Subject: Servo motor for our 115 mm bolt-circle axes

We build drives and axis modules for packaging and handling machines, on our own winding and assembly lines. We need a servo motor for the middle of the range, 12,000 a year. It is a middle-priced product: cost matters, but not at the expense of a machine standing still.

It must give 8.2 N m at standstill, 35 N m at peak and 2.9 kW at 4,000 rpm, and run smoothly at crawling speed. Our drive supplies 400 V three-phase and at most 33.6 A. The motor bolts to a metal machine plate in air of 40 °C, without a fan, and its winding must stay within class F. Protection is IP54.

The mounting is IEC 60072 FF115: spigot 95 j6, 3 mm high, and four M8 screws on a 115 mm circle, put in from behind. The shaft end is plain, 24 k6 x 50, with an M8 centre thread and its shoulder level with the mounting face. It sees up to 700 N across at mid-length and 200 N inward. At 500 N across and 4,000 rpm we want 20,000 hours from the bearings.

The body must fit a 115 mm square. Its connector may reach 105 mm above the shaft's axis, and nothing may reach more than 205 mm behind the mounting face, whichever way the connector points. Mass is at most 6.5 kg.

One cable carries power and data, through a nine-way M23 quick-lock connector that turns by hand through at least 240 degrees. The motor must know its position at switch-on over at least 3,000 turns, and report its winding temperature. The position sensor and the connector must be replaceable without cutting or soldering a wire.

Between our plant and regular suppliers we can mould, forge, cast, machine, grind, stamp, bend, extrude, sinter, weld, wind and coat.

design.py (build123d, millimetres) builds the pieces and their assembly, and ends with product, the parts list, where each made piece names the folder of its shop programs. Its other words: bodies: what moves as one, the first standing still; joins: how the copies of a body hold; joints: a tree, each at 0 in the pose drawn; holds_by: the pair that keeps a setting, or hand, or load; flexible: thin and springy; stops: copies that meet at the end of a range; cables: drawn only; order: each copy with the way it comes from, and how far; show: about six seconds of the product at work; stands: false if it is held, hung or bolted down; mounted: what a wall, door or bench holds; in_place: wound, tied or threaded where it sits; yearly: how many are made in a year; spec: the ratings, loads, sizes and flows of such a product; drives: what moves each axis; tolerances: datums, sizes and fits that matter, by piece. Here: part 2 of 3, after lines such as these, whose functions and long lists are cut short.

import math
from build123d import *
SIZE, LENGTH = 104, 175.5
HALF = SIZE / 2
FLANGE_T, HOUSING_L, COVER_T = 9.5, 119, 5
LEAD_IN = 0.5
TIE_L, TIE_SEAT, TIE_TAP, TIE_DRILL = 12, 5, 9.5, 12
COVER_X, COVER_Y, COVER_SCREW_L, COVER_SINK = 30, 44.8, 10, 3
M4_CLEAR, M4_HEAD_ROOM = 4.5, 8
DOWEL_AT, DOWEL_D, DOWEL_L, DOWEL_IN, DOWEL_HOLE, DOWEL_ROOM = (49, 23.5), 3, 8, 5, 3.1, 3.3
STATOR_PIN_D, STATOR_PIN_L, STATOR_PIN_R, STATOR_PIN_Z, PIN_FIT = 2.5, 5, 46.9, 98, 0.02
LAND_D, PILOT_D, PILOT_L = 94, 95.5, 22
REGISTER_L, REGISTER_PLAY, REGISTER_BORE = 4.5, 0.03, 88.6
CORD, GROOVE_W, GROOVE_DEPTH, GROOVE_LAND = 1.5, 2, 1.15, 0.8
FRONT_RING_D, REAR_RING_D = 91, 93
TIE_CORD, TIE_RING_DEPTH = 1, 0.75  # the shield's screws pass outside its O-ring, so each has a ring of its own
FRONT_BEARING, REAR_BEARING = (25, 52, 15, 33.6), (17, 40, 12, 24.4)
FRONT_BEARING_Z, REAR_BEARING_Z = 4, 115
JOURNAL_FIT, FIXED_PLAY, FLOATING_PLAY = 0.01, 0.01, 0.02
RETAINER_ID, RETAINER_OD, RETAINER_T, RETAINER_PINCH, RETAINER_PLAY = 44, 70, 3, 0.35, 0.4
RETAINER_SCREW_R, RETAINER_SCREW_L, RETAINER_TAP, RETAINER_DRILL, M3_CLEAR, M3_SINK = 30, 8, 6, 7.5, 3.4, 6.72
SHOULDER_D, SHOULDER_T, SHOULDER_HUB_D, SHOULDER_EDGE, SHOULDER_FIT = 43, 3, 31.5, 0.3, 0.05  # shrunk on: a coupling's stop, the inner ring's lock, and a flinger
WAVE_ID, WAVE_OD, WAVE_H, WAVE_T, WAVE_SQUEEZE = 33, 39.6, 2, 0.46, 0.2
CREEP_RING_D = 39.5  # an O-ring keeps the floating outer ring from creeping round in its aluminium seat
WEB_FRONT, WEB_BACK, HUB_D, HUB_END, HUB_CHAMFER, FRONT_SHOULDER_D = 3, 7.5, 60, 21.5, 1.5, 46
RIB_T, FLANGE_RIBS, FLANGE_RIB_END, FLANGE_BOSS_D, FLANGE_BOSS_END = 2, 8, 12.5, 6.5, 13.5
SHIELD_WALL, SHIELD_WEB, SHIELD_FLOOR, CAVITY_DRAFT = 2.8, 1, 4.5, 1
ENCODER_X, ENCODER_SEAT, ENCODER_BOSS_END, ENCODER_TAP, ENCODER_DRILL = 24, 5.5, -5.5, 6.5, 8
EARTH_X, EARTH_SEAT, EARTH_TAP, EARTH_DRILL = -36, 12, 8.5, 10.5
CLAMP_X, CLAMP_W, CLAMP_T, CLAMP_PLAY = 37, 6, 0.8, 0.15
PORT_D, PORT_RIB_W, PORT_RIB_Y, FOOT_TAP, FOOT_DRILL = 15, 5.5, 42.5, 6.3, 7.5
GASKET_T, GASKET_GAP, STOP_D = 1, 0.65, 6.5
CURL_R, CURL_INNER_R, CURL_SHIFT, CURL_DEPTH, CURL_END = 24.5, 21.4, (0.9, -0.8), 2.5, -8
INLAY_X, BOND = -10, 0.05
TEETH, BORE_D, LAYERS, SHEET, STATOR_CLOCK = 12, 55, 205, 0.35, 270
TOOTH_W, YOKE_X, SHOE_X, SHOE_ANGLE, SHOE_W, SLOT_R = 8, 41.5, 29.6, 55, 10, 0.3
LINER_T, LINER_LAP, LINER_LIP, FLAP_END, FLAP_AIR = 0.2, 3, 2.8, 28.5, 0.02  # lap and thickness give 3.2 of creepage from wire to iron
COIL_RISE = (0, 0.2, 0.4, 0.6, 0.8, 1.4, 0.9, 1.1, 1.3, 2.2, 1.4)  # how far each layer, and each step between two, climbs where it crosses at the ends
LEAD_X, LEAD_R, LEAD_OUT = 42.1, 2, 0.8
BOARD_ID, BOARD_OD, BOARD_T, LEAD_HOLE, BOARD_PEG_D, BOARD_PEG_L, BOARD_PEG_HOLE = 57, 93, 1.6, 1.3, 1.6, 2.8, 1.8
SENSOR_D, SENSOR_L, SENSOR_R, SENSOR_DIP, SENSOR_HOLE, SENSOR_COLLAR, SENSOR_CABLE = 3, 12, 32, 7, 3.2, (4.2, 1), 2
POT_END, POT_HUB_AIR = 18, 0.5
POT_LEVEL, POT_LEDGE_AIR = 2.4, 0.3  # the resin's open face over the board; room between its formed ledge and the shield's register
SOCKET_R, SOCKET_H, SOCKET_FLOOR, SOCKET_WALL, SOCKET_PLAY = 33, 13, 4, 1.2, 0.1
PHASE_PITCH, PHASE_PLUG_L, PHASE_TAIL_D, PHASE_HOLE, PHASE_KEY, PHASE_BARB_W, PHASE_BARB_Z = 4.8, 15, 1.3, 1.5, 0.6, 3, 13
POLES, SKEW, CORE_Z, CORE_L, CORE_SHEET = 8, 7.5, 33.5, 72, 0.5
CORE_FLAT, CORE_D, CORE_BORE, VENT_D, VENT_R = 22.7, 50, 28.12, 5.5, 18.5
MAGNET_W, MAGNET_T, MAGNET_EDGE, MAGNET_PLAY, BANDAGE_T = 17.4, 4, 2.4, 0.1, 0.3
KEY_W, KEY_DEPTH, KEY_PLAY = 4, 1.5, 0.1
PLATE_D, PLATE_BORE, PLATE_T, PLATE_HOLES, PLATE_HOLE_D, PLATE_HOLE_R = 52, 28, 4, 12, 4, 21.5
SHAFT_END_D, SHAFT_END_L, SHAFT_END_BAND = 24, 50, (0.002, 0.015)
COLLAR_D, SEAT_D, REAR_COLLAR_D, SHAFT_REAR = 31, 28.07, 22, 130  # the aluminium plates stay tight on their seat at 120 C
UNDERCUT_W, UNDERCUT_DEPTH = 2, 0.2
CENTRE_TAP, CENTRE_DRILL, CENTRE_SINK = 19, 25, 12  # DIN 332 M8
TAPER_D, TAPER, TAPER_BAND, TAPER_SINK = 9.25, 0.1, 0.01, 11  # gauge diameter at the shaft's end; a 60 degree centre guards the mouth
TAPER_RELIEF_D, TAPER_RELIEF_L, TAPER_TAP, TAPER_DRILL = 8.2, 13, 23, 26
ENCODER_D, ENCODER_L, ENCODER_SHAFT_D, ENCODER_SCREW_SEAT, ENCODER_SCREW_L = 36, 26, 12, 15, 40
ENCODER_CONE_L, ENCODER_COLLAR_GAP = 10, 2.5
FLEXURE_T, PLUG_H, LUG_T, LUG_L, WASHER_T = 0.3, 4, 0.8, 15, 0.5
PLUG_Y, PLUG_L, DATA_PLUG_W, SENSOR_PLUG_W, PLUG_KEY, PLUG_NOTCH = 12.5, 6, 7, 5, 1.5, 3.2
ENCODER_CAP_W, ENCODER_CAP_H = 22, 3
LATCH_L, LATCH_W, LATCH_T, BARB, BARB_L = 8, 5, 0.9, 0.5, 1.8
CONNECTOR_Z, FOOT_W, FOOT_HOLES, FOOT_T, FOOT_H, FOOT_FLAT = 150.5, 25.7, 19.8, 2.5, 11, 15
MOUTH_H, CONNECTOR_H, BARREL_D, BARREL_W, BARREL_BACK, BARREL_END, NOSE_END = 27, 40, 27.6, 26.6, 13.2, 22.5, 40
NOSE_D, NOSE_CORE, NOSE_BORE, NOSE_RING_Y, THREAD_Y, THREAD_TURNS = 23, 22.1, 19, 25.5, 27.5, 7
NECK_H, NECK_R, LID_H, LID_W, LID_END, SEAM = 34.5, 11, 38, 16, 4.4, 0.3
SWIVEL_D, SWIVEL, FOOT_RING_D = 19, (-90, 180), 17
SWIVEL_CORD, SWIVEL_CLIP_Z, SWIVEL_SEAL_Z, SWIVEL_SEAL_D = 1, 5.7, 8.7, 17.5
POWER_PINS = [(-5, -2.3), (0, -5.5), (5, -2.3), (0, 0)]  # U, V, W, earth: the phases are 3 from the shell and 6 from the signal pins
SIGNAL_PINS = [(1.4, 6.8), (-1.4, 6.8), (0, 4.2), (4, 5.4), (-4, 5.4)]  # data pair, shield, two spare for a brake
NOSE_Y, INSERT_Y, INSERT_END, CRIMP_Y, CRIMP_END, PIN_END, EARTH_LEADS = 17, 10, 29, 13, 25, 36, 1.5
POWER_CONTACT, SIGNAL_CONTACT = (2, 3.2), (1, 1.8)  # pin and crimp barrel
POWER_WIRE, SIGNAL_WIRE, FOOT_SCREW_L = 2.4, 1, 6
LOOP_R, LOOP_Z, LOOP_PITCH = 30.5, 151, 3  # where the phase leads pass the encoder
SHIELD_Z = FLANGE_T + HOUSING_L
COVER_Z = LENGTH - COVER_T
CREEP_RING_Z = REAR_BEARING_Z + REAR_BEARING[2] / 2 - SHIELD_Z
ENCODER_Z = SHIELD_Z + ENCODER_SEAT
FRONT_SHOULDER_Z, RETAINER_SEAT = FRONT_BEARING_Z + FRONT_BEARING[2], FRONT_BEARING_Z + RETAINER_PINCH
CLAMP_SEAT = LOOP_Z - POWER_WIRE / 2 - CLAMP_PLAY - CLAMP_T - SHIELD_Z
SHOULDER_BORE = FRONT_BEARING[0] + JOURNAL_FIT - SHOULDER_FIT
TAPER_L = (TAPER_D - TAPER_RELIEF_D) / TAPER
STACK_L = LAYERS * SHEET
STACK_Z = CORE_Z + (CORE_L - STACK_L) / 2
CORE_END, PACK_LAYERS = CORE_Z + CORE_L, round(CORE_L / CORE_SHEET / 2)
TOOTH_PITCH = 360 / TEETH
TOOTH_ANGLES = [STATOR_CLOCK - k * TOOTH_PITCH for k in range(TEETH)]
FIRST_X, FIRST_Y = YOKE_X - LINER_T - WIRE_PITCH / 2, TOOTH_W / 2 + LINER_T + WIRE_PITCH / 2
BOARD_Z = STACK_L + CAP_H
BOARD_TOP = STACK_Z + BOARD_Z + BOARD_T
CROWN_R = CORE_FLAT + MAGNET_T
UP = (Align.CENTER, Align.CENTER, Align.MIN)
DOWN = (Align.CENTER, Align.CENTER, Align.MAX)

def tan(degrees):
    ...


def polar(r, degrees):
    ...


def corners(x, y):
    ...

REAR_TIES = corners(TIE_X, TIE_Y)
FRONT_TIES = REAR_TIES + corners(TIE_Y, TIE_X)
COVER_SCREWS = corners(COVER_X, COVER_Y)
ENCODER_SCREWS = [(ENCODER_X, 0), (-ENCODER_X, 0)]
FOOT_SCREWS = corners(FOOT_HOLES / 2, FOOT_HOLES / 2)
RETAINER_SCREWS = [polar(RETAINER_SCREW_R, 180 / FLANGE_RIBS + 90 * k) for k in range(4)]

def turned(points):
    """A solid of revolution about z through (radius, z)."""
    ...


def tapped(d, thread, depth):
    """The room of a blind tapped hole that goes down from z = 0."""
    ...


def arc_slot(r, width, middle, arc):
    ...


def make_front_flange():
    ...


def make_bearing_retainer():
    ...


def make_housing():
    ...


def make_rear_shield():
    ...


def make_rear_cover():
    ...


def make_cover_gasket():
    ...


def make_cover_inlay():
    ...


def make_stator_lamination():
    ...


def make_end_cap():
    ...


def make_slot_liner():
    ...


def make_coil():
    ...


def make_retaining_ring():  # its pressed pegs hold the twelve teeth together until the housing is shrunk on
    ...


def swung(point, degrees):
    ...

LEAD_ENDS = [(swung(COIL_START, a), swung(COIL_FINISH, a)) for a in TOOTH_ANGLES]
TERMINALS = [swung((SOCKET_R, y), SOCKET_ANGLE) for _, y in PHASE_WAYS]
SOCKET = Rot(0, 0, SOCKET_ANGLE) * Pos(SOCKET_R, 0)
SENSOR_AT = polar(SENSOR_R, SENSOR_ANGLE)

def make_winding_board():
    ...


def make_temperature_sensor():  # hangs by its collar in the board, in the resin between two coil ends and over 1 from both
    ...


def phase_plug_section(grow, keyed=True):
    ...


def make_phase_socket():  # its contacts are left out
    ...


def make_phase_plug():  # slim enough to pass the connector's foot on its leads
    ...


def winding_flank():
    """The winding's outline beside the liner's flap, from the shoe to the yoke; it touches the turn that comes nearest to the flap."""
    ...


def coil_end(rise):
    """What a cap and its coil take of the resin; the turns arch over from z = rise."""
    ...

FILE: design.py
def make_stator_potting():  # resin between the single turns and round the caps' feet is left out
    half, top = TOOTH_PITCH / 2, BOARD_Z + BOARD_T + POT_LEVEL
    flap, (*flank, (_, crest)) = FLAP_AIR + LINER_T / math.cos(math.radians(half)), winding_flank()
    teeth = [Rot(0, 0, a) for a in TOOTH_ANGLES]
    hub, floor = HUB_D / 2 + 2 * POT_HUB_AIR, HUB_END + POT_HUB_AIR - STACK_Z
    rim, ledge = REGISTER_BORE / 2 - POT_LEDGE_AIR, SHIELD_Z - REGISTER_L - POT_LEDGE_AIR - STACK_Z
    mouth, step = BORE_D / 2 + POT_HUB_AIR, SHIELD_Z + ENCODER_BOSS_END - POT_HUB_AIR - STACK_Z
    with BuildPart() as part:
        # both coil ends: the front one with a recess for the flange's hub, the rear one with a ledge for the shield's register and a step for its bosses
        add(turned([(BORE_D / 2, -LINER_LAP), (LAND_D / 2, -LINER_LAP), (LAND_D / 2, -POT_END), (hub + POT_HUB_AIR, -POT_END), (hub, floor - 2), (hub - 2, floor), (BORE_D / 2, floor)]))
        add(turned([(BORE_D / 2, STACK_L + LINER_LAP), (PILOT_D / 2, STACK_L + LINER_LAP), (PILOT_D / 2, ledge), (rim, ledge), (rim - top + ledge, top),
                    (mouth, top), (mouth, step), (BORE_D / 2, step)]))
        with Locations(*[t * Rot(180, 0, 0) for t in teeth]):
            add(coil_end(LINER_LAP + COIL_RISE[-1]), mode=Mode.SUBTRACT)
        with Locations(*[t * Pos(0, 0, STACK_L) for t in teeth]):
            add(coil_end(LINER_LAP + max(COIL_RISE)), mode=Mode.SUBTRACT)
        # what the coils leave under the liners' flaps
        with BuildSketch(mode=Mode.PRIVATE) as fill:
            Polygon(*flank, (FIRST_X, crest), *[(x, x * tan(half) - flap) for x in (FIRST_X, SHOE_X)], align=None)
            mirror(about=Plane.XZ)
        with Locations(*[t * Pos(0, 0, -LINER_LAP) for t in teeth]):
            add(extrude(fill.sketch, STACK_L + 2 * LINER_LAP, dir=(0, 0, 1), mode=Mode.PRIVATE))
        # the board, the coils' ends, the socket and the sensor
        add(turned([(BOARD_ID / 2, BOARD_Z), (BOARD_OD / 2, BOARD_Z), (BOARD_OD / 2, BOARD_Z + BOARD_T), (BOARD_ID / 2, BOARD_Z + BOARD_T)]), mode=Mode.SUBTRACT)
        with Locations(*[(*end, BOARD_Z + BOARD_T) for ends in LEAD_ENDS for end in ends], *[(*end, BOARD_Z - LEAD_OUT) for end in TERMINALS]):
            Cylinder(LEAD_HOLE / 2, LEAD_OUT, align=UP, mode=Mode.SUBTRACT)
        extrude(SOCKET * Pos(0, 0, BOARD_Z + BOARD_T) * phase_plug_section(SOCKET_WALL, keyed=False), SOCKET_H, mode=Mode.SUBTRACT)
        with Locations((*SENSOR_AT, BOARD_Z + BOARD_T)):
            add(make_temperature_sensor(), mode=Mode.SUBTRACT)
    return part.part


# ---------------------------------------------------------------- Rotor
def shaft_steps():
    """The shaft's diameters from the drive end: (diameter, from, to)."""
    shoulder, core = FRONT_SHOULDER_Z, CORE_Z - PLATE_T
    return [(SHAFT_END_D + JOURNAL_FIT, -SHAFT_END_L, 0), (FRONT_BEARING[0] + JOURNAL_FIT, 0, shoulder), (COLLAR_D, shoulder, core),
            (SEAT_D, core, CORE_END + PLATE_T + 1), (REAR_COLLAR_D, CORE_END + PLATE_T + 1, REAR_BEARING_Z), (REAR_BEARING[0] + JOURNAL_FIT, REAR_BEARING_Z, SHAFT_REAR)]


def shaft_grooves():
    """The grinding undercuts: (diameter, from, to)."""
    end, front, _, seat, _, rear = shaft_steps()
    return [(d - 2 * UNDERCUT_DEPTH, z, z + UNDERCUT_W) for d, z in ((end[0], end[2] - UNDERCUT_W), (front[0], front[2] - UNDERCUT_W), (seat[0], seat[1]), (rear[0], rear[1]))]


def make_shaft():
    end, front, collar, seat, step, rear = shaft_steps()
    outline = [(0, end[1])]
    for d, a, b in (end, front):
        outline += [(d / 2 - (1 if a < 0 else 0.3), a), (d / 2, a + (1 if a < 0 else 0.3)), (d / 2, b)]
    outline += [(collar[0] / 2, collar[1]), (collar[0] / 2, collar[2])]
    for d, a, b in (seat, step, rear):
        outline += [(d / 2, a), (d / 2, b - LEAD_IN), (d / 2 - LEAD_IN, b)]
    with BuildPart() as part:
        add(turned([*outline, (0, SHAFT_REAR)]))
        for d, a, b in shaft_grooves():
            add(turned([(d / 2, a), (COLLAR_D, a), (COLLAR_D, b), (d / 2, b)]), mode=Mode.SUBTRACT)
        with Locations(Location((0, 0, -SHAFT_END_L), (180, 0, 0))):
            add(tapped(8, CENTRE_TAP, CENTRE_DRILL), mode=Mode.SUBTRACT)
            Cone(0, CENTRE_SINK / 2, CENTRE_SINK / 2 / tan(30), align=DOWN, mode=Mode.SUBTRACT)
        # the encoder's seat: M4, a relief for the grinding wheel, the taper 1:10 and the centre
        with Locations((0, 0, SHAFT_REAR)):
            add(tapped(4, TAPER_TAP, TAPER_DRILL), mode=Mode.SUBTRACT)
            Cylinder(TAPER_RELIEF_D / 2, TAPER_RELIEF_L, align=DOWN, mode=Mode.SUBTRACT)
            Cone(TAPER_RELIEF_D / 2, TAPER_D / 2, TAPER_L, align=DOWN, mode=Mode.SUBTRACT)
            Cone(0, TAPER_SINK / 2, TAPER_SINK / 2 / tan(30), align=DOWN, mode=Mode.SUBTRACT)
        # keyway for the laminations' tabs, open toward the rear
        with BuildSketch(Plane.YZ.offset(SEAT_D / 2 - KEY_DEPTH)):
            with Locations((0, (CORE_Z + REAR_BEARING_Z) / 2)):
                SlotCenterToCenter(REAR_BEARING_Z - CORE_Z, KEY_W, rotation=90)
        extrude(amount=2 * KEY_DEPTH, mode=Mode.SUBTRACT)
    return part.part


def make_shoulder_ring():  # its face is the shaft's shoulder, level with the mounting face as IEC 60072 asks
    with BuildPart() as part:
        Cylinder(SHOULDER_D / 2, SHOULDER_T, align=UP)
        Cylinder(SHOULDER_HUB_D / 2, FRONT_BEARING_Z, align=UP)
        Cylinder(SHOULDER_BORE / 2, FRONT_BEARING_Z, align=UP, mode=Mode.SUBTRACT)
        face, _, back = part.edges().filter_by(GeomType.CIRCLE).group_by(Axis.Z)
        chamfer([face.sort_by(SortBy.RADIUS)[-1], back.sort_by(SortBy.RADIUS)[0]], SHOULDER_EDGE)
    return part.part


def rotor_outline():
    """The tab lies half the skew off a pole, so the second pack, turned over, is skewed against the first."""
    with BuildSketch() as sheet:
        Circle(CORE_D / 2)
        with PolarLocations(CORE_FLAT + MAGNET_T, POLES, SKEW / 2):
            Rectangle(2 * MAGNET_T, MAGNET_W + MAGNET_PLAY, mode=Mode.SUBTRACT)
        Circle(CORE_BORE / 2, mode=Mode.SUBTRACT)
        with Locations((SEAT_D / 2, 0)):
            RectangleRounded(2 * (KEY_DEPTH - 2 * KEY_PLAY), KEY_W - KEY_PLAY, SLOT_R)
    return sheet.sketch


VENTS = [polar(VENT_R, SKEW / 2 + k * 360 / POLES) for k in range(POLES)]


def make_rotor_lamination():
    with BuildPart() as part:
        extrude(rotor_outline(), CORE_SHEET)
        with Locations(*VENTS):
            Cylinder(VENT_D / 2, CORE_SHEET, align=UP, mode=Mode.SUBTRACT)
    return part.part


def make_magnet():
    with BuildPart() as part:
        with BuildSketch():
            with BuildLine():
                Polyline((MAGNET_EDGE, MAGNET_W / 2), (0, MAGNET_W / 2), (0, -MAGNET_W / 2), (MAGNET_EDGE, -MAGNET_W / 2))
                ThreePointArc((MAGNET_EDGE, -MAGNET_W / 2), (MAGNET_T, 0), (MAGNET_EDGE, MAGNET_W / 2))
            make_face()
        extrude(amount=CORE_L / 2)
    return part.part


def make_rotor_bandage():  # lies on the magnets and spans the gaps between them; its outside is turned round after the cure
    corner = CORE_FLAT + MAGNET_EDGE
    with BuildPart() as part:
        Cylinder(CROWN_R + BANDAGE_T, CORE_L, align=UP)
        for z, skew in ((0, SKEW / 2), (CORE_L / 2, -SKEW / 2)):
            with BuildSketch(Plane.XY.offset(z)):
                with BuildLine():
                    for a in (skew + k * 360 / POLES for k in range(POLES)):
                        crown = ThreePointArc(swung((corner, -MAGNET_W / 2), a), polar(CROWN_R, a), swung((corner, MAGNET_W / 2), a))
                        Line(crown @ 1, swung((corner, -MAGNET_W / 2), a + 360 / POLES))
                make_face()
            extrude(amount=CORE_L / 2, mode=Mode.SUBTRACT)
    return part.part


PLATE_HOLES_AT = [polar(PLATE_HOLE_R, k * 360 / PLATE_HOLES) for k in range(PLATE_HOLES)]


def make_balancing_plate():  # its ring of holes takes the balancing putty
    with BuildPart() as part:
        Cylinder(PLATE_D / 2, PLATE_T, align=UP)
        Cylinder(PLATE_BORE / 2, PLATE_T, align=UP, mode=Mode.SUBTRACT)
        chamfer(part.edges().filter_by(GeomType.CIRCLE), LEAD_IN)
        with Locations(*PLATE_HOLES_AT):
            Cylinder(PLATE_HOLE_D / 2, PLATE_T, align=UP, mode=Mode.SUBTRACT)
    return part.part


# ---------------------------------------------------------------- Standard parts
def make_inner_ring(bearing):
    bore, _, width, ring = bearing
    with BuildPart() as part:
        Cylinder(ring / 2, width, align=UP)
        Cylinder(bore / 2, width, align=UP, mode=Mode.SUBTRACT)
    return part.part


def make_outer_ring(bearing):  # balls, cage and both seals are drawn as part of it
    _, outside, width, ring = bearing
    with BuildPart() as part:
        Cylinder(outside / 2, width, align=UP)
        chamfer(part.edges().filter_by(GeomType.CIRCLE), 0.3)
        Cylinder(ring / 2 + 0.2, width, align=UP, mode=Mode.SUBTRACT)
    return part.part


def make_wave_spring():
    """Three waves, drawn a little higher than the gap that they press in."""
    swing = (WAVE_H + WAVE_SQUEEZE - WAVE_T) / 2
    edges = [Edge.make_spline([(*polar(d / 2, a), swing * (1 + math.cos(math.radians(3 * a)))) for a in range(0, 360, 10)], periodic=True)
             for d in (WAVE_ID, WAVE_OD)]
    with BuildPart() as part:
        add(Solid.extrude(Face.make_surface_from_curves(*edges), (0, 0, WAVE_T)))
    return part.part


def make_o_ring(bore, cord=CORD):
    with BuildPart() as part:
        Torus((bore + cord) / 2, cord / 2)
    return part.part


def make_screw(d, length, head=None, socket=None):
    """A socket screw, ISO 4762 unless its head is given."""
    across, key = {2.5: (4.5, 2), 3: (5.5, 2.5), 4: (7, 3)}[d]
    high = head or d
    with BuildPart() as part:
        add(turned([(0, -length), (0.38 * d, -length), (d / 2, 0.12 * d - length), (d / 2, 0), (across / 2, 0), (across / 2, 0.9 * high), (0.45 * across, high), (0, high)]))
        with BuildSketch(Plane.XY.offset(high)):
            RegularPolygon((socket or key) / 2, 6, major_radius=False)
        extrude(amount=-0.55 * high, mode=Mode.SUBTRACT)
    return part.part


def make_countersunk_screw(length):
    """ISO 10642 M3, down from the top of its head."""
    with BuildPart() as part:
        add(turned([(0, -length), (1.2, -length), (1.5, 0.3 - length), (1.5, 1.5 - M3_SINK / 2), (M3_SINK / 2, 0), (0, 0)]))
        with BuildSketch():
            RegularPolygon(1, 6, major_radius=False)
        extrude(amount=-1.1, mode=Mode.SUBTRACT)
    return part.part


def make_dowel(d, length):
    with BuildPart() as part:
        Cylinder(d / 2, length, align=UP)
        chamfer(part.edges().filter_by(GeomType.CIRCLE), d / 10)
    return part.part


def make_lock_washer():
    """DIN 6797 A 4.3, its teeth pressed flat."""
    with BuildPart() as part:
        with BuildSketch():
            Circle(4)
            Circle(2.15, mode=Mode.SUBTRACT)
            with PolarLocations(4, 8):
                Rectangle(1.8, 1.2, mode=Mode.SUBTRACT)
        extrude(amount=WASHER_T)
    return part.part


def make_earth_lug():
    with BuildPart() as part:
        with BuildSketch():
            Circle(4)
            Rectangle(3.6, LUG_L - 5, align=(Align.CENTER, Align.MIN))
            Circle(2.15, mode=Mode.SUBTRACT)
        extrude(amount=LUG_T)
        with BuildSketch(Plane((0, LUG_L - 7, 1.9), x_dir=(1, 0, 0), z_dir=(0, 1, 0))):
            Circle(1.9)
        barrel = extrude(amount=7)
        with BuildSketch(barrel.faces().sort_by(Axis.Y)[-1]):
            Circle(POWER_WIRE / 2 + 0.05)
        extrude(amount=-5, mode=Mode.SUBTRACT)
    return part.part


def make_cable_clamp():
    """A P-clip for three leads side by side, from its screw hole."""
    reach, inside = CLAMP_X - LOOP_R, POWER_WIRE + 2 * CLAMP_PLAY
    with BuildPart() as part:
        with BuildSketch(Plane.YZ):
            with Locations((reach, CLAMP_T + inside / 2 + LOOP_PITCH)):
                SlotCenterToCenter(2 * LOOP_PITCH, inside + 2 * CLAMP_T, rotation=90)
                SlotCenterToCenter(2 * LOOP_PITCH, inside, rotation=90, mode=Mode.SUBTRACT)
            with Locations((reach, 0)):
                Rectangle(reach + CLAMP_W / 2, CLAMP_T, align=(Align.MAX, Align.MIN))
        extrude(amount=CLAMP_W / 2, both=True)
        Cylinder(1.6, CLAMP_T, align=UP, mode=Mode.SUBTRACT)
    return part.part


# ---------------------------------------------------------------- Encoder, a bought unit
def signal_plug_section(width, grow=0):
    """A plug seen from the rear, its wires toward +y; one cut corner is its key."""
    with BuildSketch() as section:
        with Locations((0, PLUG_Y)):
            Rectangle(width + 2 * grow, PLUG_L + 2 * grow)
        chamfer(section.vertices().group_by(Axis.Y)[0].sort_by(Axis.X)[0], PLUG_KEY)
    return section.sketch


def make_encoder_body():
    with BuildPart() as part:
        add(turned([(ENCODER_SHAFT_D / 2 + 0.03, 2), (ENCODER_D / 2, 2), (ENCODER_D / 2, ENCODER_L - 1), (ENCODER_D / 2 - 1, ENCODER_L), (ENCODER_SHAFT_D / 2 + 0.03, ENCODER_L)]))
        r, catch = ENCODER_D / 2, ENCODER_L - LATCH_L
        add(turned([(r, catch), (r - BARB, catch), (r - BARB, catch - BARB_L), (r, catch - BARB_L)]), mode=Mode.SUBTRACT)
        # sockets for the data pair, above, and for the temperature sensor, below
        for width, angle in ((DATA_PLUG_W, 0), (SENSOR_PLUG_W, 180)):
            with BuildSketch(Plane.XY.offset(ENCODER_L).rotated((0, 0, angle))):
                add(signal_plug_section(width, SOCKET_PLAY / 2))
                with Locations((0, ENCODER_D / 2)):
                    Rectangle(PLUG_NOTCH, PLUG_L)
            extrude(amount=-PLUG_H, mode=Mode.SUBTRACT)
        # spring plate: riveted to the body above and below the axis, screwed down left and right
        with BuildSketch():
            Circle(ENCODER_D / 2)
            SlotCenterToCenter(2 * ENCODER_X, 8)
            Circle(ENCODER_D / 2 - 6, mode=Mode.SUBTRACT)
            with Locations(*ENCODER_SCREWS):
                Circle(1.7, mode=Mode.SUBTRACT)
        extrude(amount=FLEXURE_T)
        with Locations((0, ENCODER_D / 2 - 3), (0, 3 - ENCODER_D / 2)):
            Cylinder(2, 2, align=UP)
    return part.part


def make_encoder_shaft():
    mouth, r, end = SHAFT_REAR - ENCODER_Z, ENCODER_SHAFT_D / 2, ENCODER_L - 3
    tip, collar = mouth - ENCODER_CONE_L, mouth + ENCODER_COLLAR_GAP
    with BuildPart() as part:
        add(turned([(M4_CLEAR / 2, tip), *[((TAPER_D + TAPER * (z - mouth)) / 2, z) for z in (tip, collar)], (r + 2, collar),
                    (r + 2, 1.95), (r, 1.95), (r, end), (M4_HEAD_ROOM / 2, end), (M4_HEAD_ROOM / 2, ENCODER_SCREW_SEAT), (M4_CLEAR / 2, ENCODER_SCREW_SEAT)]))
    return part.part


def make_signal_plug(width):
    with BuildPart() as part:
        extrude(signal_plug_section(width), PLUG_H - 2 * SOCKET_PLAY)
        chamfer(part.edges().group_by(Axis.Z)[0], 0.3)
        with Locations((0, PLUG_Y + PLUG_L / 2, PLUG_H / 2)):
            Box(PLUG_NOTCH, PLUG_L, SENSOR_CABLE + 2 * SOCKET_PLAY, mode=Mode.SUBTRACT)
    return part.part


def make_encoder_cap():  # shuts the centre screw in and locks both plugs
    with BuildPart() as part:
        with BuildSketch():
            Circle(ENCODER_D / 2 - 2)
            Rectangle(ENCODER_CAP_W, ENCODER_D, mode=Mode.INTERSECT)
        extrude(amount=ENCODER_CAP_H)
        fillet(part.edges().group_by(Axis.Z)[-1], 1)
        Cylinder(ENCODER_SHAFT_D / 2, 2.5, align=DOWN)
        # two latches that reach down into the encoder's groove
        r, catch = ENCODER_D / 2 + 0.05, -LATCH_L - 0.02
        arms = turned([(0, 0), (r, 0), (r, catch), (r - BARB, catch), (r - BARB, catch - 0.4), (r, catch - BARB_L), (r + LATCH_T, catch - BARB_L), (r + LATCH_T, 1.5), (0, 1.5)])
        add(arms & Box(2 * ENCODER_D, LATCH_W, ENCODER_L, mode=Mode.PRIVATE))
    return part.part


# ---------------------------------------------------------------- Connector, a bought unit: z up from the pad, mouth toward +y
MOUTH = Plane((0, 0, MOUTH_H), x_dir=(1, 0, 0), z_dir=(0, 1, 0))
STOP_ARC = (360 - (SWIVEL[1] - SWIVEL[0])) / 2


def stop_lug(start, low, high):
    with BuildPart() as part:
        with BuildSketch(Plane.XZ.rotated((0, 0, start))):
            Polygon((PORT_D / 2, low), (SWIVEL_D / 2, low), (SWIVEL_D / 2, high), (PORT_D / 2, high), align=None)
        revolve(axis=Axis.Z, revolution_arc=STOP_ARC)
    return part.part


def make_connector_foot():
    r, pocket = SWIVEL_D / 2, (FOOT_W - FOOT_FLAT) / 2
    with BuildPart() as part:
        with BuildSketch():
            RectangleRounded(FOOT_W, FOOT_W, 3)
        extrude(amount=FOOT_H)
        add(turned([(FOOT_W / 2, FOOT_H), (FOOT_W, FOOT_H), (FOOT_W, FOOT_H - FOOT_W / 4)]), mode=Mode.SUBTRACT)
        with BuildSketch(Plane.XY.offset(FOOT_T)):
            with Locations(*corners(FOOT_W / 2, FOOT_W / 2)):
                RectangleRounded(2 * pocket, 2 * pocket, 2.4)
        extrude(amount=FOOT_H, mode=Mode.SUBTRACT)
        with Locations(*FOOT_SCREWS):
            Cylinder(1.4, FOOT_T, align=UP, mode=Mode.SUBTRACT)
        add(turned([(0, 0), (PORT_D / 2, 0), (PORT_D / 2, 2), (r, 2), (r, FOOT_H - 2 * LEAD_IN), (r + LEAD_IN, FOOT_H), (0, FOOT_H)]), mode=Mode.SUBTRACT)
        with Locations((0, 0, SWIVEL_CLIP_Z)):
            Cylinder(r + SWIVEL_CORD / 2, SWIVEL_CORD, mode=Mode.SUBTRACT)
        add(turned([(FOOT_RING_D / 2 - 0.2, 0), (FOOT_RING_D / 2 - 0.2 + GROOVE_W, 0), (FOOT_RING_D / 2 - 0.2 + GROOVE_W, GROOVE_DEPTH), (FOOT_RING_D / 2 - 0.2, GROOVE_DEPTH)]), mode=Mode.SUBTRACT)
        add(stop_lug(SWIVEL[0] - STOP_ARC, 2, 3.9))
    return part.part

def make_connector_elbow():
    r = SWIVEL_D / 2 - 0.02
    with BuildPart() as part:
        # barrel, flat on top and rounded off behind
        with BuildSketch(MOUTH.offset(-BARREL_BACK)):
            Circle(BARREL_D / 2)
            with Locations(*[polar(BARREL_D / 2 + 0.7, -90 + side * a) for side in (1, -1) for a in (27, 40, 53)]):
                Circle(0.95, mode=Mode.SUBTRACT)
        extrude(amount=BARREL_BACK + BARREL_END)
        with BuildSketch():
            with Locations((0, -BARREL_BACK)):
                RectangleRounded(BARREL_W, 3 * BARREL_END, 10, align=(Align.CENTER, Align.MIN))
        extrude(amount=CONNECTOR_H, mode=Mode.INTERSECT)
        Box(FOOT_W + 4, BARREL_BACK + 1, MOUTH_H + 6, align=(Align.CENTER, Align.MAX, Align.MIN), mode=Mode.SUBTRACT)
        # neck, from round to slightly squarer, and the lid's sloping shoulders
        w, deep = BARREL_W - 0.6, 2 * BARREL_BACK - 0.4
        for z, size in ((FOOT_H, (FOOT_W - 0.4, FOOT_W - 0.4, FOOT_W / 2 - 0.5)), (NECK_H, (w, deep, NECK_R)), (LID_H, (LID_W, deep - 1, LID_W / 3))):
            with BuildSketch(Plane.XY.offset(z)):
                RectangleRounded(*size)
        loft(ruled=True)
        # journal with grooves for its snap ring and seal, its stop, and the room for the leads
        add(turned([(0, 4), (r - 0.3, 4), (r, 4.3), (r, FOOT_H), (0, FOOT_H)]))
        for floor, z, width in ((SWIVEL_D / 2 - SWIVEL_CORD, SWIVEL_CLIP_Z, SWIVEL_CORD), (SWIVEL_SEAL_D / 2, SWIVEL_SEAL_Z, 1.4 * SWIVEL_CORD)):
            add(turned([(floor, z - width / 2), (r, z - width / 2), (r, z + width / 2), (floor, z + width / 2)]), mode=Mode.SUBTRACT)
        add(stop_lug(0, 2.1, 4))
        Cylinder(PORT_D / 2, MOUTH_H, align=UP, mode=Mode.SUBTRACT)
        with BuildSketch(MOUTH.offset(4.5 - BARREL_BACK)):
            Circle(NOSE_BORE / 2)
        extrude(amount=2 * BARREL_END, mode=Mode.SUBTRACT)
        with BuildSketch(MOUTH.offset(NOSE_Y)):
            Circle(NOSE_CORE / 2)
        extrude(amount=BARREL_END, mode=Mode.SUBTRACT)
        # on top: the coding arrow, the lid's seam, a dimple with its curved seam, and the lid's screw
        with BuildSketch(Plane.XY.offset(CONNECTOR_H)):
            with Locations((0, BARREL_END - 3.8)):
                RegularPolygon(2.1, 3, rotation=90)
            with Locations((0, LID_END)):
                Rectangle(BARREL_D, SEAM)
            with Locations((0, 2 * LID_END)):
                add(arc_slot(FOOT_W / 2 - 0.5, SEAM, 270, 60))
            with Locations((0, 1.8)):
                Circle(2.2)
        extrude(amount=-0.3, mode=Mode.SUBTRACT)
        with Locations((0, -9, CONNECTOR_H)):
            add(turned([(0, 0), (2.7, 0), (2.7, -1.2), (2.2, -1.2), (2.2, -0.5), (1.8, -0.2), (0, -0.2)]), mode=Mode.SUBTRACT)
        with BuildSketch(Plane.XY.offset(CONNECTOR_H)):
            with Locations((0, -9)):
                RegularPolygon(1.15, 6)
        extrude(amount=-1.6, mode=Mode.SUBTRACT)
    return part.part


def make_swivel_clip():  # closes into the elbow's groove on the way in, and springs out into the foot's
    with BuildPart() as part:
        Torus(SWIVEL_D / 2, SWIVEL_CORD / 2, major_angle=335)
    return part.part


def make_connector_nose():
    """Along z. Its M23 x 1 thread is interrupted four times for the quick lock."""
    core, bore, groove = NOSE_CORE / 2, NOSE_BORE / 2, NOSE_BORE / 2 + 0.6
    ridges = [p for k in range(THREAD_TURNS) for p in ((core - 0.1, THREAD_Y + k), (NOSE_D / 2, THREAD_Y + k + 0.4), (NOSE_D / 2, THREAD_Y + k + 0.55))]
    with BuildPart() as thread:
        add(turned([(groove, THREAD_Y), *ridges, (core - 0.1, THREAD_Y + THREAD_TURNS), (groove, THREAD_Y + THREAD_TURNS)]))
        with PolarLocations(core, 4, 45):
            Box(4, 4.4, 2 * NOSE_END, align=UP, mode=Mode.SUBTRACT)
    with BuildPart() as part:
        add(turned([(bore, NOSE_Y), (core, NOSE_Y), (core, NOSE_RING_Y - 1), (groove, NOSE_RING_Y - 1), (groove, NOSE_RING_Y + 1), (core, NOSE_RING_Y + 1),
                    (core, NOSE_END - LEAD_IN), (core - LEAD_IN, NOSE_END), (bore, NOSE_END)]))
        add(thread.part)
    return part.part


POWER_PLACES = [(x, -z, CRIMP_Y + EARTH_LEADS * (k == 3)) for k, (x, z) in enumerate(POWER_PINS)]  # the earth pin makes first
SIGNAL_PLACES = [(x, -z, CRIMP_Y) for x, z in SIGNAL_PINS]


def make_contact_insert():
    """Along z. Each crimp barrel lies deep in a chamber of its own, and only the pins come through the face."""
    with BuildPart() as part:
        with Locations((0, 0, INSERT_Y)):
            Cylinder(NOSE_BORE / 2, INSERT_END - INSERT_Y, align=UP)
        for places, (pin, barrel) in ((POWER_PLACES, POWER_CONTACT), (SIGNAL_PLACES, SIGNAL_CONTACT)):
            with Locations(*[(x, y, z + CRIMP_END - CRIMP_Y) for x, y, z in places]):
                Cylinder(barrel / 2, INSERT_END, align=DOWN, mode=Mode.SUBTRACT)
                Cylinder(pin / 2, INSERT_END, align=UP, mode=Mode.SUBTRACT)
    return part.part


def make_contact(pin, barrel, wire):
    """A crimp pin along z, from its barrel's mouth."""
    shoulder, tip, hole = CRIMP_END - CRIMP_Y, PIN_END - CRIMP_Y, wire / 2 + 0.05
    with BuildPart() as part:
        add(turned([(hole, 0), (barrel / 2, 0), (barrel / 2, shoulder), (pin / 2, shoulder), (pin / 2, tip - pin / 2), (pin / 4, tip), (0, tip), (0, 3), (hole, 3)]))
    return part.part


# ---------------------------------------------------------------- Places: the motor lies on its side, shaft toward +y
MOTOR = Location((0, 0, HALF), (90, 0, 0))
PAD = Pos(0, -CONNECTOR_Z, SIZE)
FLIP = Rot(180, 0, 0)


def at(z, x=0, y=0):
    return MOTOR * Pos(x, y, z)


def spot(x, y, z):
    """A point of the motor in the product's frame."""
    return [x, -z, HALF + y]


TOOTH_PLACES = [at(STACK_Z) * Rot(0, 0, a) for a in TOOTH_ANGLES]
PACKS = [at(CORE_Z), at(CORE_END) * FLIP]

if __name__ == "__main__":
    lamination, cap, liner, coil, ring = make_stator_lamination(), make_end_cap(), make_slot_liner(), make_coil(), make_retaining_ring()
    rotor_sheet, magnet, plate = make_rotor_lamination(), make_magnet(), make_balancing_plate()
    tie, cover_screw, foot_screw, encoder_screw = make_screw(4, TIE_L), make_screw(4, COVER_SCREW_L, 2.8, 2.5), make_screw(2.5, FOOT_SCREW_L), make_screw(3, 6)
    retainer_screw, dowel, tie_ring = make_countersunk_screw(RETAINER_SCREW_L), make_dowel(DOWEL_D, DOWEL_L), make_o_ring(M4_CLEAR, TIE_CORD)
    power_pin, signal_pin = make_contact(*POWER_CONTACT, POWER_WIRE), make_contact(*SIGNAL_CONTACT, SIGNAL_WIRE)
    assembly = Compound(children=[
        at(FLANGE_T) * make_housing(),  # Housing-1
        at(0) * make_front_flange(),  # Front flange-1
        at(SHIELD_Z) * make_rear_shield(),  # Rear shield-1
        at(COVER_Z) * make_rear_cover(),  # Rear cover-1
        at(COVER_Z - (GASKET_GAP + GASKET_T) / 2) * make_cover_gasket(),  # Cover gasket-1
        at(LENGTH - CURL_DEPTH + BOND) * make_cover_inlay(),  # Cover inlay-1
        *[tooth * Pos(0, 0, k * SHEET) * lamination for tooth in TOOTH_PLACES for k in range(LAYERS)],  # Stator lamination
        *[tooth * end * cap for tooth in TOOTH_PLACES for end in (FLIP, Pos(0, 0, STACK_L))],  # End cap
        *[tooth * side * liner for tooth in TOOTH_PLACES for side in (Pos(0, 0, -LINER_LAP), Pos(0, 0, STACK_L + LINER_LAP) * FLIP)],  # Slot liner
        *[tooth * coil for tooth in TOOTH_PLACES],  # Coil
        *[TOOTH_PLACES[0] * end * ring for end in (FLIP, Pos(0, 0, STACK_L))],  # Retaining ring
        at(STACK_Z + BOARD_Z) * make_winding_board(),  # Winding board-1
        at(BOARD_TOP) * SOCKET * make_phase_socket(),  # Phase socket-1
        at(BOARD_TOP + SOCKET_FLOOR) * SOCKET * make_phase_plug(),  # Phase plug-1
        at(BOARD_TOP, *SENSOR_AT) * make_temperature_sensor(),  # Temperature sensor-1
        at(STACK_Z) * make_stator_potting(),  # Stator potting-1
        at(0) * make_shaft(),  # Shaft-1
        *[pack * Pos(0, 0, k * CORE_SHEET) * rotor_sheet for pack in PACKS for k in range(PACK_LAYERS)],  # Rotor lamination
        *[pack * Rot(0, 0, SKEW / 2 + k * 360 / POLES) * Pos(CORE_FLAT, 0, 0) * magnet for pack in PACKS for k in range(POLES)],  # Magnet
        at(CORE_Z) * make_rotor_bandage(),  # Rotor bandage-1
        *[at(z) * plate for z in (CORE_Z - PLATE_T, CORE_END)],  # Balancing plate
        at(FRONT_BEARING_Z) * make_outer_ring(FRONT_BEARING),  # Front bearing outer ring-1
        at(FRONT_BEARING_Z) * make_inner_ring(FRONT_BEARING),  # Front bearing inner ring-1
        at(REAR_BEARING_Z) * make_outer_ring(REAR_BEARING),  # Rear bearing outer ring-1
        at(REAR_BEARING_Z) * make_inner_ring(REAR_BEARING),  # Rear bearing inner ring-1
        at(FRONT_BEARING_Z) * Rot(0, 0, 360 / FLANGE_RIBS) * FLIP * make_bearing_retainer(),  # Bearing retainer-1
        *[at(FRONT_BEARING_Z - RETAINER_T, x, y) * FLIP * retainer_screw for x, y in RETAINER_SCREWS],  # Retainer screw, thread lock
        at(0) * make_shoulder_ring(),  # Shoulder ring-1
        *[at(z, *DOWEL_AT) * dowel for z in (FLANGE_T + DOWEL_IN - DOWEL_L, SHIELD_Z - DOWEL_IN)],  # Dowel
        at(STATOR_PIN_Z, 0, -STATOR_PIN_R) * Rot(90, 0, 0) * make_dowel(STATOR_PIN_D, STATOR_PIN_L),  # Stator pin-1
        at(REAR_BEARING_Z + REAR_BEARING[2] - WAVE_SQUEEZE / 2) * make_wave_spring(),  # Wave spring-1
        at(FLANGE_T + GROOVE_LAND + GROOVE_W / 2) * make_o_ring(FRONT_RING_D),  # Flange O-ring-1
        at(SHIELD_Z - GROOVE_LAND - GROOVE_W / 2) * make_o_ring(REAR_RING_D),  # Shield O-ring-1
        *[at(SHIELD_Z - TIE_RING_DEPTH / 2, x, y) * tie_ring for x, y in REAR_TIES],  # Screw O-ring
        at(SHIELD_Z + CREEP_RING_Z) * make_o_ring(CREEP_RING_D),  # Bearing O-ring-1
        *[at(TIE_SEAT, x, y) * FLIP * tie for x, y in FRONT_TIES],  # Flange screw, thread lock
        *[at(SHIELD_Z + SHIELD_FLOOR, x, y) * tie for x, y in REAR_TIES],  # Shield screw, thread lock
        *[at(LENGTH - COVER_SINK, x, y) * cover_screw for x, y in COVER_SCREWS],  # Cover screw, thread lock
        at(ENCODER_Z) * make_encoder_body(),  # Encoder body-1
        at(ENCODER_Z) * make_encoder_shaft(),  # Encoder shaft-1
        at(ENCODER_Z + ENCODER_L) * make_encoder_cap(),  # Encoder cap-1
        at(ENCODER_Z + ENCODER_L - PLUG_H) * make_signal_plug(DATA_PLUG_W),  # Encoder plug-1
        at(ENCODER_Z + ENCODER_L - PLUG_H) * Rot(0, 0, 180) * make_signal_plug(SENSOR_PLUG_W),  # Sensor plug-1
        at(ENCODER_Z + ENCODER_SCREW_SEAT) * make_screw(4, ENCODER_SCREW_L),  # Encoder centre screw, thread lock-1
        *[at(ENCODER_Z + FLEXURE_T, x, y) * encoder_screw for x, y in ENCODER_SCREWS],  # Encoder screw, thread lock
        at(SHIELD_Z + EARTH_SEAT, EARTH_X) * make_earth_lug(),  # Earth lug-1
        at(SHIELD_Z + EARTH_SEAT + LUG_T, EARTH_X) * make_lock_washer(),  # Earth lock washer-1
        at(SHIELD_Z + EARTH_SEAT + LUG_T + WASHER_T, EARTH_X) * make_screw(4, 8),  # Earth screw-1
        at(SHIELD_Z + CLAMP_SEAT, CLAMP_X) * Rot(0, 0, 90) * make_cable_clamp(),  # Cable clamp-1
        at(SHIELD_Z + CLAMP_SEAT + CLAMP_T, CLAMP_X) * encoder_screw,  # Clamp screw, thread lock-1
        PAD * make_connector_foot(),  # Connector foot-1
        PAD * make_connector_elbow(),  # Connector elbow-1
        PAD * MOUTH.location * make_connector_nose(),  # Connector nose-1
        PAD * MOUTH.location * Pos(0, 0, NOSE_RING_Y) * make_o_ring(NOSE_BORE + 1),  # Nose O-ring-1
        PAD * MOUTH.location * make_contact_insert(),  # Contact insert-1
        *[PAD * MOUTH.location * Pos(*place) * power_pin for place in POWER_PLACES],  # Power contact
        *[PAD * MOUTH.location * Pos(*place) * signal_pin for place in SIGNAL_PLACES],  # Signal contact
        PAD * Pos(0, 0, SWIVEL_CLIP_Z) * make_swivel_clip(),  # Swivel clip-1
        PAD * Pos(0, 0, SWIVEL_SEAL_Z) * make_o_ring(SWIVEL_SEAL_D, SWIVEL_CORD),  # Swivel O-ring-1
        PAD * Pos(0, 0, GROOVE_DEPTH / 2) * make_o_ring(FOOT_RING_D),  # Foot O-ring-1
        *[PAD * Pos(x, y, FOOT_T) * foot_screw for x, y in FOOT_SCREWS],  # Connector screw, thread lock
    ])


# ---------------------------------------------------------------- The product
FRONT, REAR, ABOVE, BELOW = [0, 1, 0], [0, -1, 0], [0, 0, 1], [0, 0, -1]
PAINT = "#2f3438 paint"
CONNECTOR = "M23 angled swivel receptacle, 9 ways, quick lock, 630 V 30 A"
ENCODER = "optical multiturn absolute encoder 36 mm, 18 + 12 bit, two-wire, 7 to 12 V, with spring plate for 0.5 of end float"
PHASE_PLUG = "keyed wire-to-board {}, 3 ways, 630 V 20 A, 40 A peak, 180 C"


def copies(name, count, first=1):
    return [f"{name}-{first + k}" for k in range(count)]


def put(names, way, travel):
    return {"put": [names] if isinstance(names, str) else names, "from": way, "travel": travel}


def outward(degrees):
    x, y = polar(1, degrees)
    return [x, 0, y]


def stacked(names, way):
    return [put(name, way, 2) for name in names]


TOOTH_STACKS = [copies("Stator lamination", LAYERS, 1 + k * LAYERS) for k in range(TEETH)]
ROTOR_PACKS = [copies("Rotor lamination", PACK_LAYERS, 1 + k * PACK_LAYERS) for k in range(2)]
MAGNET_ANGLES = [side * (SKEW / 2 + k * 360 / POLES) for side in (1, -1) for k in range(POLES)]
CONTACTS = copies("Power contact", len(POWER_PINS)) + copies("Signal contact", len(SIGNAL_PINS))
SWIVELLING = ["Connector elbow-1", "Connector nose-1", "Nose O-ring-1", "Swivel clip-1", "Swivel O-ring-1", "Contact insert-1", *CONTACTS]


def tooth_steps(k):
    angle = TOOTH_ANGLES[k]
    return [*stacked(TOOTH_STACKS[k], REAR), put(f"End cap-{2 * k + 1}", FRONT, 6), put(f"End cap-{2 * k + 2}", REAR, 6),
            put(f"Slot liner-{2 * k + 1}", outward(angle + 90), 12), put(f"Slot liner-{2 * k + 2}", outward(angle - 90), 12),
            {"put": [f"Coil-{k + 1}"], "in_place": "wound"}]


def lead(d, colour, *points):
    return {"d": d, "finish": f"{colour} plastic", "through": list(points)}


def via(x, y, z, way):
    """A point that a lead passes, and its way there, both as the motor is drawn."""
    return ["frame", spot(x, y, z), [way[0], -way[2], way[1]]]


def round_encoder(r, degrees, z):
    return via(*polar(r, degrees), z, (*polar(1, degrees + 90), 0))


def into_connector(place):
    """The last of a lead's way: up through the port and the neck, and into its contact."""
    x, drop, mouth = place
    across, along, high = 0.8 * x, CONNECTOR_Z - 0.8 * drop, HALF + MOUTH_H - drop
    return [["frame", spot(across, HALF - 5, along), ABOVE], ["swivel", spot(across, high - 8, along), ABOVE],
            ["swivel", spot(x, high, along - 8), FRONT], ["swivel", spot(x, high, CONNECTOR_Z - mouth - 2.9), FRONT]]


def phase_lead(k, colour):
    """From the plug, half round the encoder and through the clamp; the bow above the clamp is slack for the swivel."""
    (x, y), z, plug = TERMINALS[k], LOOP_Z + (2 - k) * LOOP_PITCH, BOARD_TOP + SOCKET_FLOOR + PHASE_PLUG_L
    return lead(POWER_WIRE, colour, via(x, y, plug - 2.9, (0, 0, 1)), via(x, y, z - 10, (0, 0, 1)), round_encoder(SOCKET_R - 1, math.degrees(math.atan2(y, x)) + 18, z),
                round_encoder(LOOP_R, 0, z), via(3 + 8 * k, 30 - k, z, (-1, 1, 0)), *into_connector(POWER_PLACES[k]))


def earth_lead():
    z = SHIELD_Z + EARTH_SEAT + 1.9
    return lead(POWER_WIRE, "#9dc21c", via(EARTH_X, LUG_L - 4.9, z, (0, 1, 0)), via(EARTH_X, LUG_L + 1, z, (0, 1, 0)),
                via(-27, 25, z + 1, (1, 0, 0)), via(-6, 31, z + 4, (1, 1, 0.2)), *into_connector(POWER_PLACES[3]))


PLUG_Z = ENCODER_Z + ENCODER_L - PLUG_H / 2


def data_lead(k, colour):
    x = (0.5 - k) * 1.5 * SIGNAL_WIRE
    return lead(SIGNAL_WIRE, colour, via(x, PLUG_Y + 0.1, PLUG_Z, (0, 1, 0)), via(x, ENCODER_D / 2 + 1, PLUG_Z, (0, 1, 0)),
                via(x - 5, ENCODER_D / 2 + 12, PLUG_Z + 4, (0, 1, 0)), *into_connector(SIGNAL_PLACES[k]))


def sensor_lead():
    return lead(SENSOR_CABLE, "white", via(*SENSOR_AT, BOARD_TOP - SENSOR_DIP + SENSOR_L, (0, 0, 1)), via(*SENSOR_AT, SHIELD_Z + SHIELD_FLOOR, (0, 0, 1)),
                via(0, -ENCODER_D / 2 - 9, PLUG_Z - 8, (0, 0, 1)), via(0, -ENCODER_D / 2 - 1, PLUG_Z, (0, 1, 0)), via(0, -PLUG_Y - 0.1, PLUG_Z, (0, 1, 0)))


product = {
    "name": "Servo motor 8.2 N m, with multiturn encoder",
    "yearly": 12000,
    "pieces": {
        "Housing": {"folder": "housing", "material": "aluminium 6061-T6", "finish": PAINT},
        "Front flange": {"folder": "front_flange", "material": "aluminium A380", "finish": PAINT},
        "Rear shield": {"folder": "rear_shield", "material": "aluminium A380", "finish": PAINT},
        "Rear cover": {"folder": "rear_cover", "material": "aluminium A380", "finish": PAINT},
        "Cover gasket": {"folder": "cover_gasket", "material": "foam", "finish": "black rubber"},  # closed-cell EPDM sponge, squeezed 35%
        "Cover inlay": {"folder": "cover_inlay", "material": "PC", "finish": "#d8102c plastic"},
        "Stator lamination": {"folder": "stator_lamination", "material": "electrical steel M270-35A", "finish": "steel"},
        "End cap": {"folder": "end_cap", "material": "PPS-GF40", "finish": "#e6dcc0 plastic"},
        "Slot liner": {"folder": "slot_liner", "material": "PET", "finish": "#f2efe4 plastic", "flexible": True},  # class F aramid and PET laminate
        "Coil": {"folder": "coil", "material": "copper", "finish": "copper", "flexible": True},  # enamelled wire, class 200; rigid once potted
        "Retaining ring": {"folder": "retaining_ring", "material": "PPS-GF40", "finish": "#e6dcc0 plastic"},
        "Winding board": {"folder": "winding_board", "material": "FR4", "finish": "green plastic"},
        "Shaft": {"folder": "shaft", "material": "steel C45", "finish": "steel"},
        "Rotor lamination": {"folder": "rotor_lamination", "material": "electrical steel M400-50A", "finish": "steel"},
        "Balancing plate": {"folder": "balancing_plate", "material": "aluminium 6061-T6", "finish": "aluminium"},
        "Bearing retainer": {"folder": "bearing_retainer", "material": "structural steel S355", "finish": "zinc steel"},
        "Shoulder ring": {"folder": "shoulder_ring", "material": "alloy steel 42CrMo4", "finish": "blackened steel"},
        "Temperature sensor": {"bought": "PT1000 winding temperature sensor 3 x 12, double sleeve and sheathed pair, reinforced insulation to IEC 61800-5-1", "finish": "white plastic", "grams": 0.3},
        "Phase socket": {"bought": PHASE_PLUG.format("socket"), "material": "PPS-GF40", "finish": "#e6dcc0 plastic", "grams": 2.5},
        "Phase plug": {"bought": PHASE_PLUG.format("plug"), "material": "PPS-GF40", "finish": "#e6dcc0 plastic", "grams": 2.5},
        # Only the resin is bought. The housing stands on a plug that forms the front face, with a stepped expanding mandrel in the bore. A chamfered
        # PTFE collar on the housing's rear face masks the pilot and forms the ledge. The resin is poured in between mandrel and collar under vacuum,
        # to the chamfer's top, 2.4 over the board, and cured at 120 C. The shop has no machine for this
        "Stator potting": {"bought": "epoxy potting resin, class F, heat-conducting", "material": "epoxy resin", "finish": "#b98a3c plastic", "grams": 130},
        "Magnet": {"bought": "NdFeB magnet N40EH, arched 17.4 x 4 x 36, nickel-plated", "finish": "nickel", "grams": 16.4},
        "Rotor bandage": {"bought": "glass fibre banding tape in epoxy resin, 0.3 thick", "material": "glass fibre", "finish": "#d9d3a8 plastic", "grams": 7.6, "flexible": True},  # only the tape is bought: it is wound on, cured hard and turned true
        "Front bearing outer ring": {"bought": "BEARING 6205"},  # both bearings are 2RS C3 with FKM seals, filled for life with polyurea grease for 160 C
        "Front bearing inner ring": {"bought": "BEARING 6205"},
        "Rear bearing outer ring": {"bought": "BEARING 6203"},
        "Rear bearing inner ring": {"bought": "BEARING 6203"},
        "Retainer screw, thread lock": {"bought": f"ISO10642 M3x{RETAINER_SCREW_L}"},
        "Dowel": {"bought": f"ISO2338 {DOWEL_D}x{DOWEL_L}"},
        "Stator pin": {"bought": f"ISO2338 {STATOR_PIN_D}x{STATOR_PIN_L}"},
        "Wave spring": {"bought": "wave spring 33 x 39.6 x 0.46 for a bore of 40, 5 free, 100 N at 2", "material": "spring steel", "finish": "blackened steel", "grams": 1.4, "flexible": True},
        "Flange O-ring": {"bought": f"ORING {FRONT_RING_D}x{CORD}", "material": "rubber FKM"},
        "Shield O-ring": {"bought": f"ORING {REAR_RING_D}x{CORD}", "material": "rubber FKM"},
        "Screw O-ring": {"bought": f"ORING {M4_CLEAR}x{TIE_CORD}", "material": "rubber FKM"},
        "Bearing O-ring": {"bought": f"ORING {CREEP_RING_D}x{CORD}", "material": "rubber FKM"},
        "Foot O-ring": {"bought": f"ORING {FOOT_RING_D}x{CORD}", "material": "rubber FKM"},
        "Nose O-ring": {"bought": f"ORING {NOSE_BORE + 1}x{CORD}", "material": "rubber FKM", "finish": "#8a9a70 rubber"},
        "Flange screw, thread lock": {"bought": f"ISO4762 M4x{TIE_L}", "finish": "blackened steel"},
        "Shield screw, thread lock": {"bought": f"ISO4762 M4x{TIE_L}", "finish": "blackened steel"},
        "Cover screw, thread lock": {"bought": f"low-head socket screw DIN 7984 M4x{COVER_SCREW_L}", "material": "steel", "finish": "blackened steel", "grams": 1.6,
                                     "threads": [{"male": True, "d": 4, "pitch": 0.7, "from": [0, 0, 0], "to": [0, 0, -COVER_SCREW_L]}]},
        "Encoder body": {"bought": ENCODER, "finish": "aluminium", "grams": 50},
        "Encoder shaft": {"bought": ENCODER, "finish": "stainless steel", "grams": 22},
        "Encoder cap": {"bought": "encoder cap with two latches", "material": "PA6-GF30", "finish": "#2f6b45 plastic", "grams": 3},
        "Encoder plug": {"bought": "keyed signal plug, 2 ways, 7 wide", "material": "PA6-GF30", "finish": "white plastic", "grams": 0.2},
        "Sensor plug": {"bought": "keyed signal plug, 2 ways, 5 wide", "material": "PA6-GF30", "finish": "black plastic", "grams": 0.2},
        "Encoder centre screw, thread lock": {"bought": f"ISO4762 M4x{ENCODER_SCREW_L}"},
        "Encoder screw, thread lock": {"bought": "ISO4762 M3x6"},
        "Earth lug": {"bought": "earth ring terminal M4, 1.5 mm2, DIN 46234", "material": "copper", "finish": "tin", "grams": 0.9},
        "Earth lock washer": {"bought": "toothed lock washer DIN 6797 A 4.3", "material": "spring steel", "finish": "zinc steel", "grams": 0.1},
        "Earth screw": {"bought": "ISO4762 M4x8"},
        "Cable clamp": {"bought": "cable clamp, coated P-clip for three leads of 2.4, M3", "material": "stainless steel 304", "finish": "black plastic", "grams": 1.3},
        "Clamp screw, thread lock": {"bought": "ISO4762 M3x6"},
        "Connector foot": {"bought": CONNECTOR, "material": "zinc", "finish": PAINT, "grams": 20},
        "Connector elbow": {"bought": CONNECTOR, "material": "zinc", "finish": PAINT, "grams": 70},
        "Connector nose": {"bought": CONNECTOR, "material": "zinc", "finish": "nickel", "grams": 14},
        "Swivel clip": {"bought": CONNECTOR, "material": "spring steel", "finish": "steel", "grams": 0.3, "flexible": True},
        "Swivel O-ring": {"bought": f"ORING {SWIVEL_SEAL_D}x{SWIVEL_CORD}", "material": "rubber FKM"},
        "Contact insert": {"bought": CONNECTOR, "material": "PA6", "finish": "black plastic", "grams": 4},
        "Power contact": {"bought": CONNECTOR, "material": "brass", "finish": "gold", "grams": 1.1},
        "Signal contact": {"bought": CONNECTOR, "material": "brass", "finish": "gold", "grams": 0.4},
        "Connector screw, thread lock": {"bought": f"ISO4762 M2.5x{FOOT_SCREW_L}", "finish": "blackened steel"},
    },
    "bodies": {
        "frame": ["Housing-1"],
        "rotor": ["Shaft-1", *ROTOR_PACKS[0], *ROTOR_PACKS[1], *copies("Magnet", 2 * POLES), "Rotor bandage-1", *copies("Balancing plate", 2),
                  "Front bearing inner ring-1", "Rear bearing inner ring-1", "Shoulder ring-1", "Encoder shaft-1", "Encoder centre screw, thread lock-1"],
        "swivel": SWIVELLING,
    },
    "joins": [
        *[[a, b, "press"] for stack in TOOTH_STACKS for a, b in zip(stack, stack[1:])],
        ["Stator lamination-1", "Housing-1", "press"],
        *[[name, stack[-end], "press"] for k, stack in enumerate(TOOTH_STACKS) for end in (0, 1) for name in (f"End cap-{2 * k + end + 1}", f"Retaining ring-{end + 1}")],
        *[[name, "Housing-1", "press"] for name in (*copies("Dowel", 2), "Stator pin-1")],
        *[[name, "Stator potting-1", "glue"] for name in ("Housing-1", "Winding board-1", "Phase socket-1", "Temperature sensor-1", *copies("End cap", 2 * TEETH),
                                                          *copies("Slot liner", 2 * TEETH), *copies("Coil", TEETH), *copies("Retaining ring", 2))],
        *[[name, "Winding board-1", "solder"] for name in copies("Coil", TEETH)],
        *[[a, b, "glue"] for pack in ROTOR_PACKS for a, b in zip(pack, pack[1:])],
        *[[pack[k], "Shaft-1", "glue"] for pack in ROTOR_PACKS for k in (0, -1)],  # each pack is keyed, and bonded over its whole bore
        *[[f"Magnet-{k + 1}", ROTOR_PACKS[k // POLES][0], "glue"] for k in range(2 * POLES)],  # each magnet is bonded over its whole back
        *[["Rotor bandage-1", name, "glue"] for name in copies("Magnet", 2 * POLES)],
        *[[name, "Shaft-1", "press"] for name in (*copies("Balancing plate", 2), "Front bearing inner ring-1", "Rear bearing inner ring-1", "Shoulder ring-1")],
        ["Bearing O-ring-1", "Rear bearing outer ring-1", "press"],  # the squeezed ring stops it turning, and lets it slide for the spring
        ["Cover inlay-1", "Rear cover-1", "glue"],
        ["Encoder cap-1", "Encoder body-1", "snap"],
        ["Phase plug-1", "Phase socket-1", "snap"],
    ],
    "joints": [
        {"name": "shaft", "type": "hinge", "on": "frame", "moves": "rotor", "at": spot(0, 0, 0), "axis": FRONT},
        {"name": "connector swivel", "type": "hinge", "on": "frame", "moves": "swivel", "at": spot(0, HALF, CONNECTOR_Z), "axis": ABOVE, "range": list(SWIVEL),
         "holds_by": ["Connector foot-1", "Connector elbow-1"]},
    ],
    "stops": [{"joint": "connector swivel", "at": end, "between": ["Connector elbow-1", "Connector foot-1"]} for end in SWIVEL],
    # 4 coils of 52 turns a phase, 8 poles. Hot, 1.43 N m/A: 8.2 N m at standstill and 5.7 A, 6.9 N m at 4,000 rpm and 4.8 A, which takes about 370 V.
    # That loses 116 W in the copper, 44 in the iron and 20 in the bearings: on its cooling plate in air of 40 C the winding reaches about 135 C.
    # 33.6 A give 40 N m cold and 36 hot, and load the magnets' edges with 910 kA/m; their knee is about 1,150 at 120 C and 950 at 140 C.
    "drives": [{"joint": "shaft", "by": ["Stator potting-1", "Rotor bandage-1"], "rated": 8.2, "peak": 35, "speed": 24000, "brake": False}],
    # Supply, all from the drive in its cabinet through the M23 connector:
    #   U, V, W: 400 V three-phase, 5.7 A lasting, 33.6 A peak; three leads of 1.5 mm2 to the plug on the winding board, star point on the board
    #   earth: a lead of 1.5 mm2 to the lug on the rear shield; bare joint faces carry it on to housing, flange and cover
    #   encoder: 7 to 12 V, 0.15 A, with its data on one twisted pair, insulated for 600 V, to the encoder's plug
    #   PT1000: one sheathed pair to a plug of its own on the encoder, which reports the winding's temperature
    #   no brake and no fan; the stop circuit (safe torque off) is the drive's
    "cables": [phase_lead(0, "black"), phase_lead(1, "#6b4423"), phase_lead(2, "grey"), earth_lead(),
               data_lead(0, "white"), data_lead(1, "blue"), sensor_lead()],
    "order": [
        *[{"group": f"tooth {k + 1}", "steps": tooth_steps(k)} for k in range(TEETH)],
        {"group": "board", "steps": [put("Winding board-1", REAR, 10), put("Phase socket-1", REAR, 5)]},
        {"group": "stator", "steps": [
            *[put(f"@tooth {k + 1}", REAR, 111) for k in range(TEETH)], put("Retaining ring-1", FRONT, 22), put("Retaining ring-2", REAR, 22),
            put("@board", REAR, 10), put("Temperature sensor-1", REAR, 25)]},
        *[{"group": f"rotor pack {k + 1}", "steps": stacked(pack, way)} for k, (pack, way) in enumerate(zip(ROTOR_PACKS, (REAR, FRONT)))],
        {"group": "rotor", "steps": [
            put("Shaft-1", REAR, 10), put("Balancing plate-1", REAR, 101), put("@rotor pack 1", REAR, 98), put("@rotor pack 2", REAR, 63), put("Balancing plate-2", REAR, 25),
            *[put(f"Magnet-{k + 1}", outward(a), 10) for k, a in enumerate(MAGNET_ANGLES)], {"put": ["Rotor bandage-1"], "in_place": "wound"}]},
        {"group": "flange", "steps": [
            put("Front flange-1", FRONT, 10), put(["Front bearing inner ring-1", "Front bearing outer ring-1"], FRONT, 24), put("Bearing retainer-1", FRONT, 10),
            put(copies("Retainer screw, thread lock", len(RETAINER_SCREWS)), FRONT, 14), put("Flange O-ring-1", REAR, 16)]},
        # The shaft stands with its bare rear collar on a sleeve anvil while the front bearing, by its inner ring, and the shoulder ring go on.
        # Then it stands on its drive end for the rear bearing, so no press force passes through a bearing's balls.
        {"group": "drive end", "steps": [
            put("@rotor", FRONT, 10), put("@flange", FRONT, 78), put("Shoulder ring-1", FRONT, 58),
            put(["Rear bearing inner ring-1", "Rear bearing outer ring-1"], REAR, 18)]},
        {"group": "shield", "steps": [put("Rear shield-1", REAR, 10), put("Shield O-ring-1", FRONT, 16), put("Wave spring-1", FRONT, 18), put("Bearing O-ring-1", FRONT, 10)]},
        {"group": "cover", "steps": [put("Rear cover-1", REAR, 10), put("Cover inlay-1", REAR, 6), put("Cover gasket-1", FRONT, 6)]},
        # the elbow is wired on the bench: its leads end in the phase plug, the encoder's plug and the earth lug, and each of these passes the foot
        {"group": "insert", "steps": [put("Contact insert-1", FRONT, 10), put(CONTACTS, REAR, 30)]},
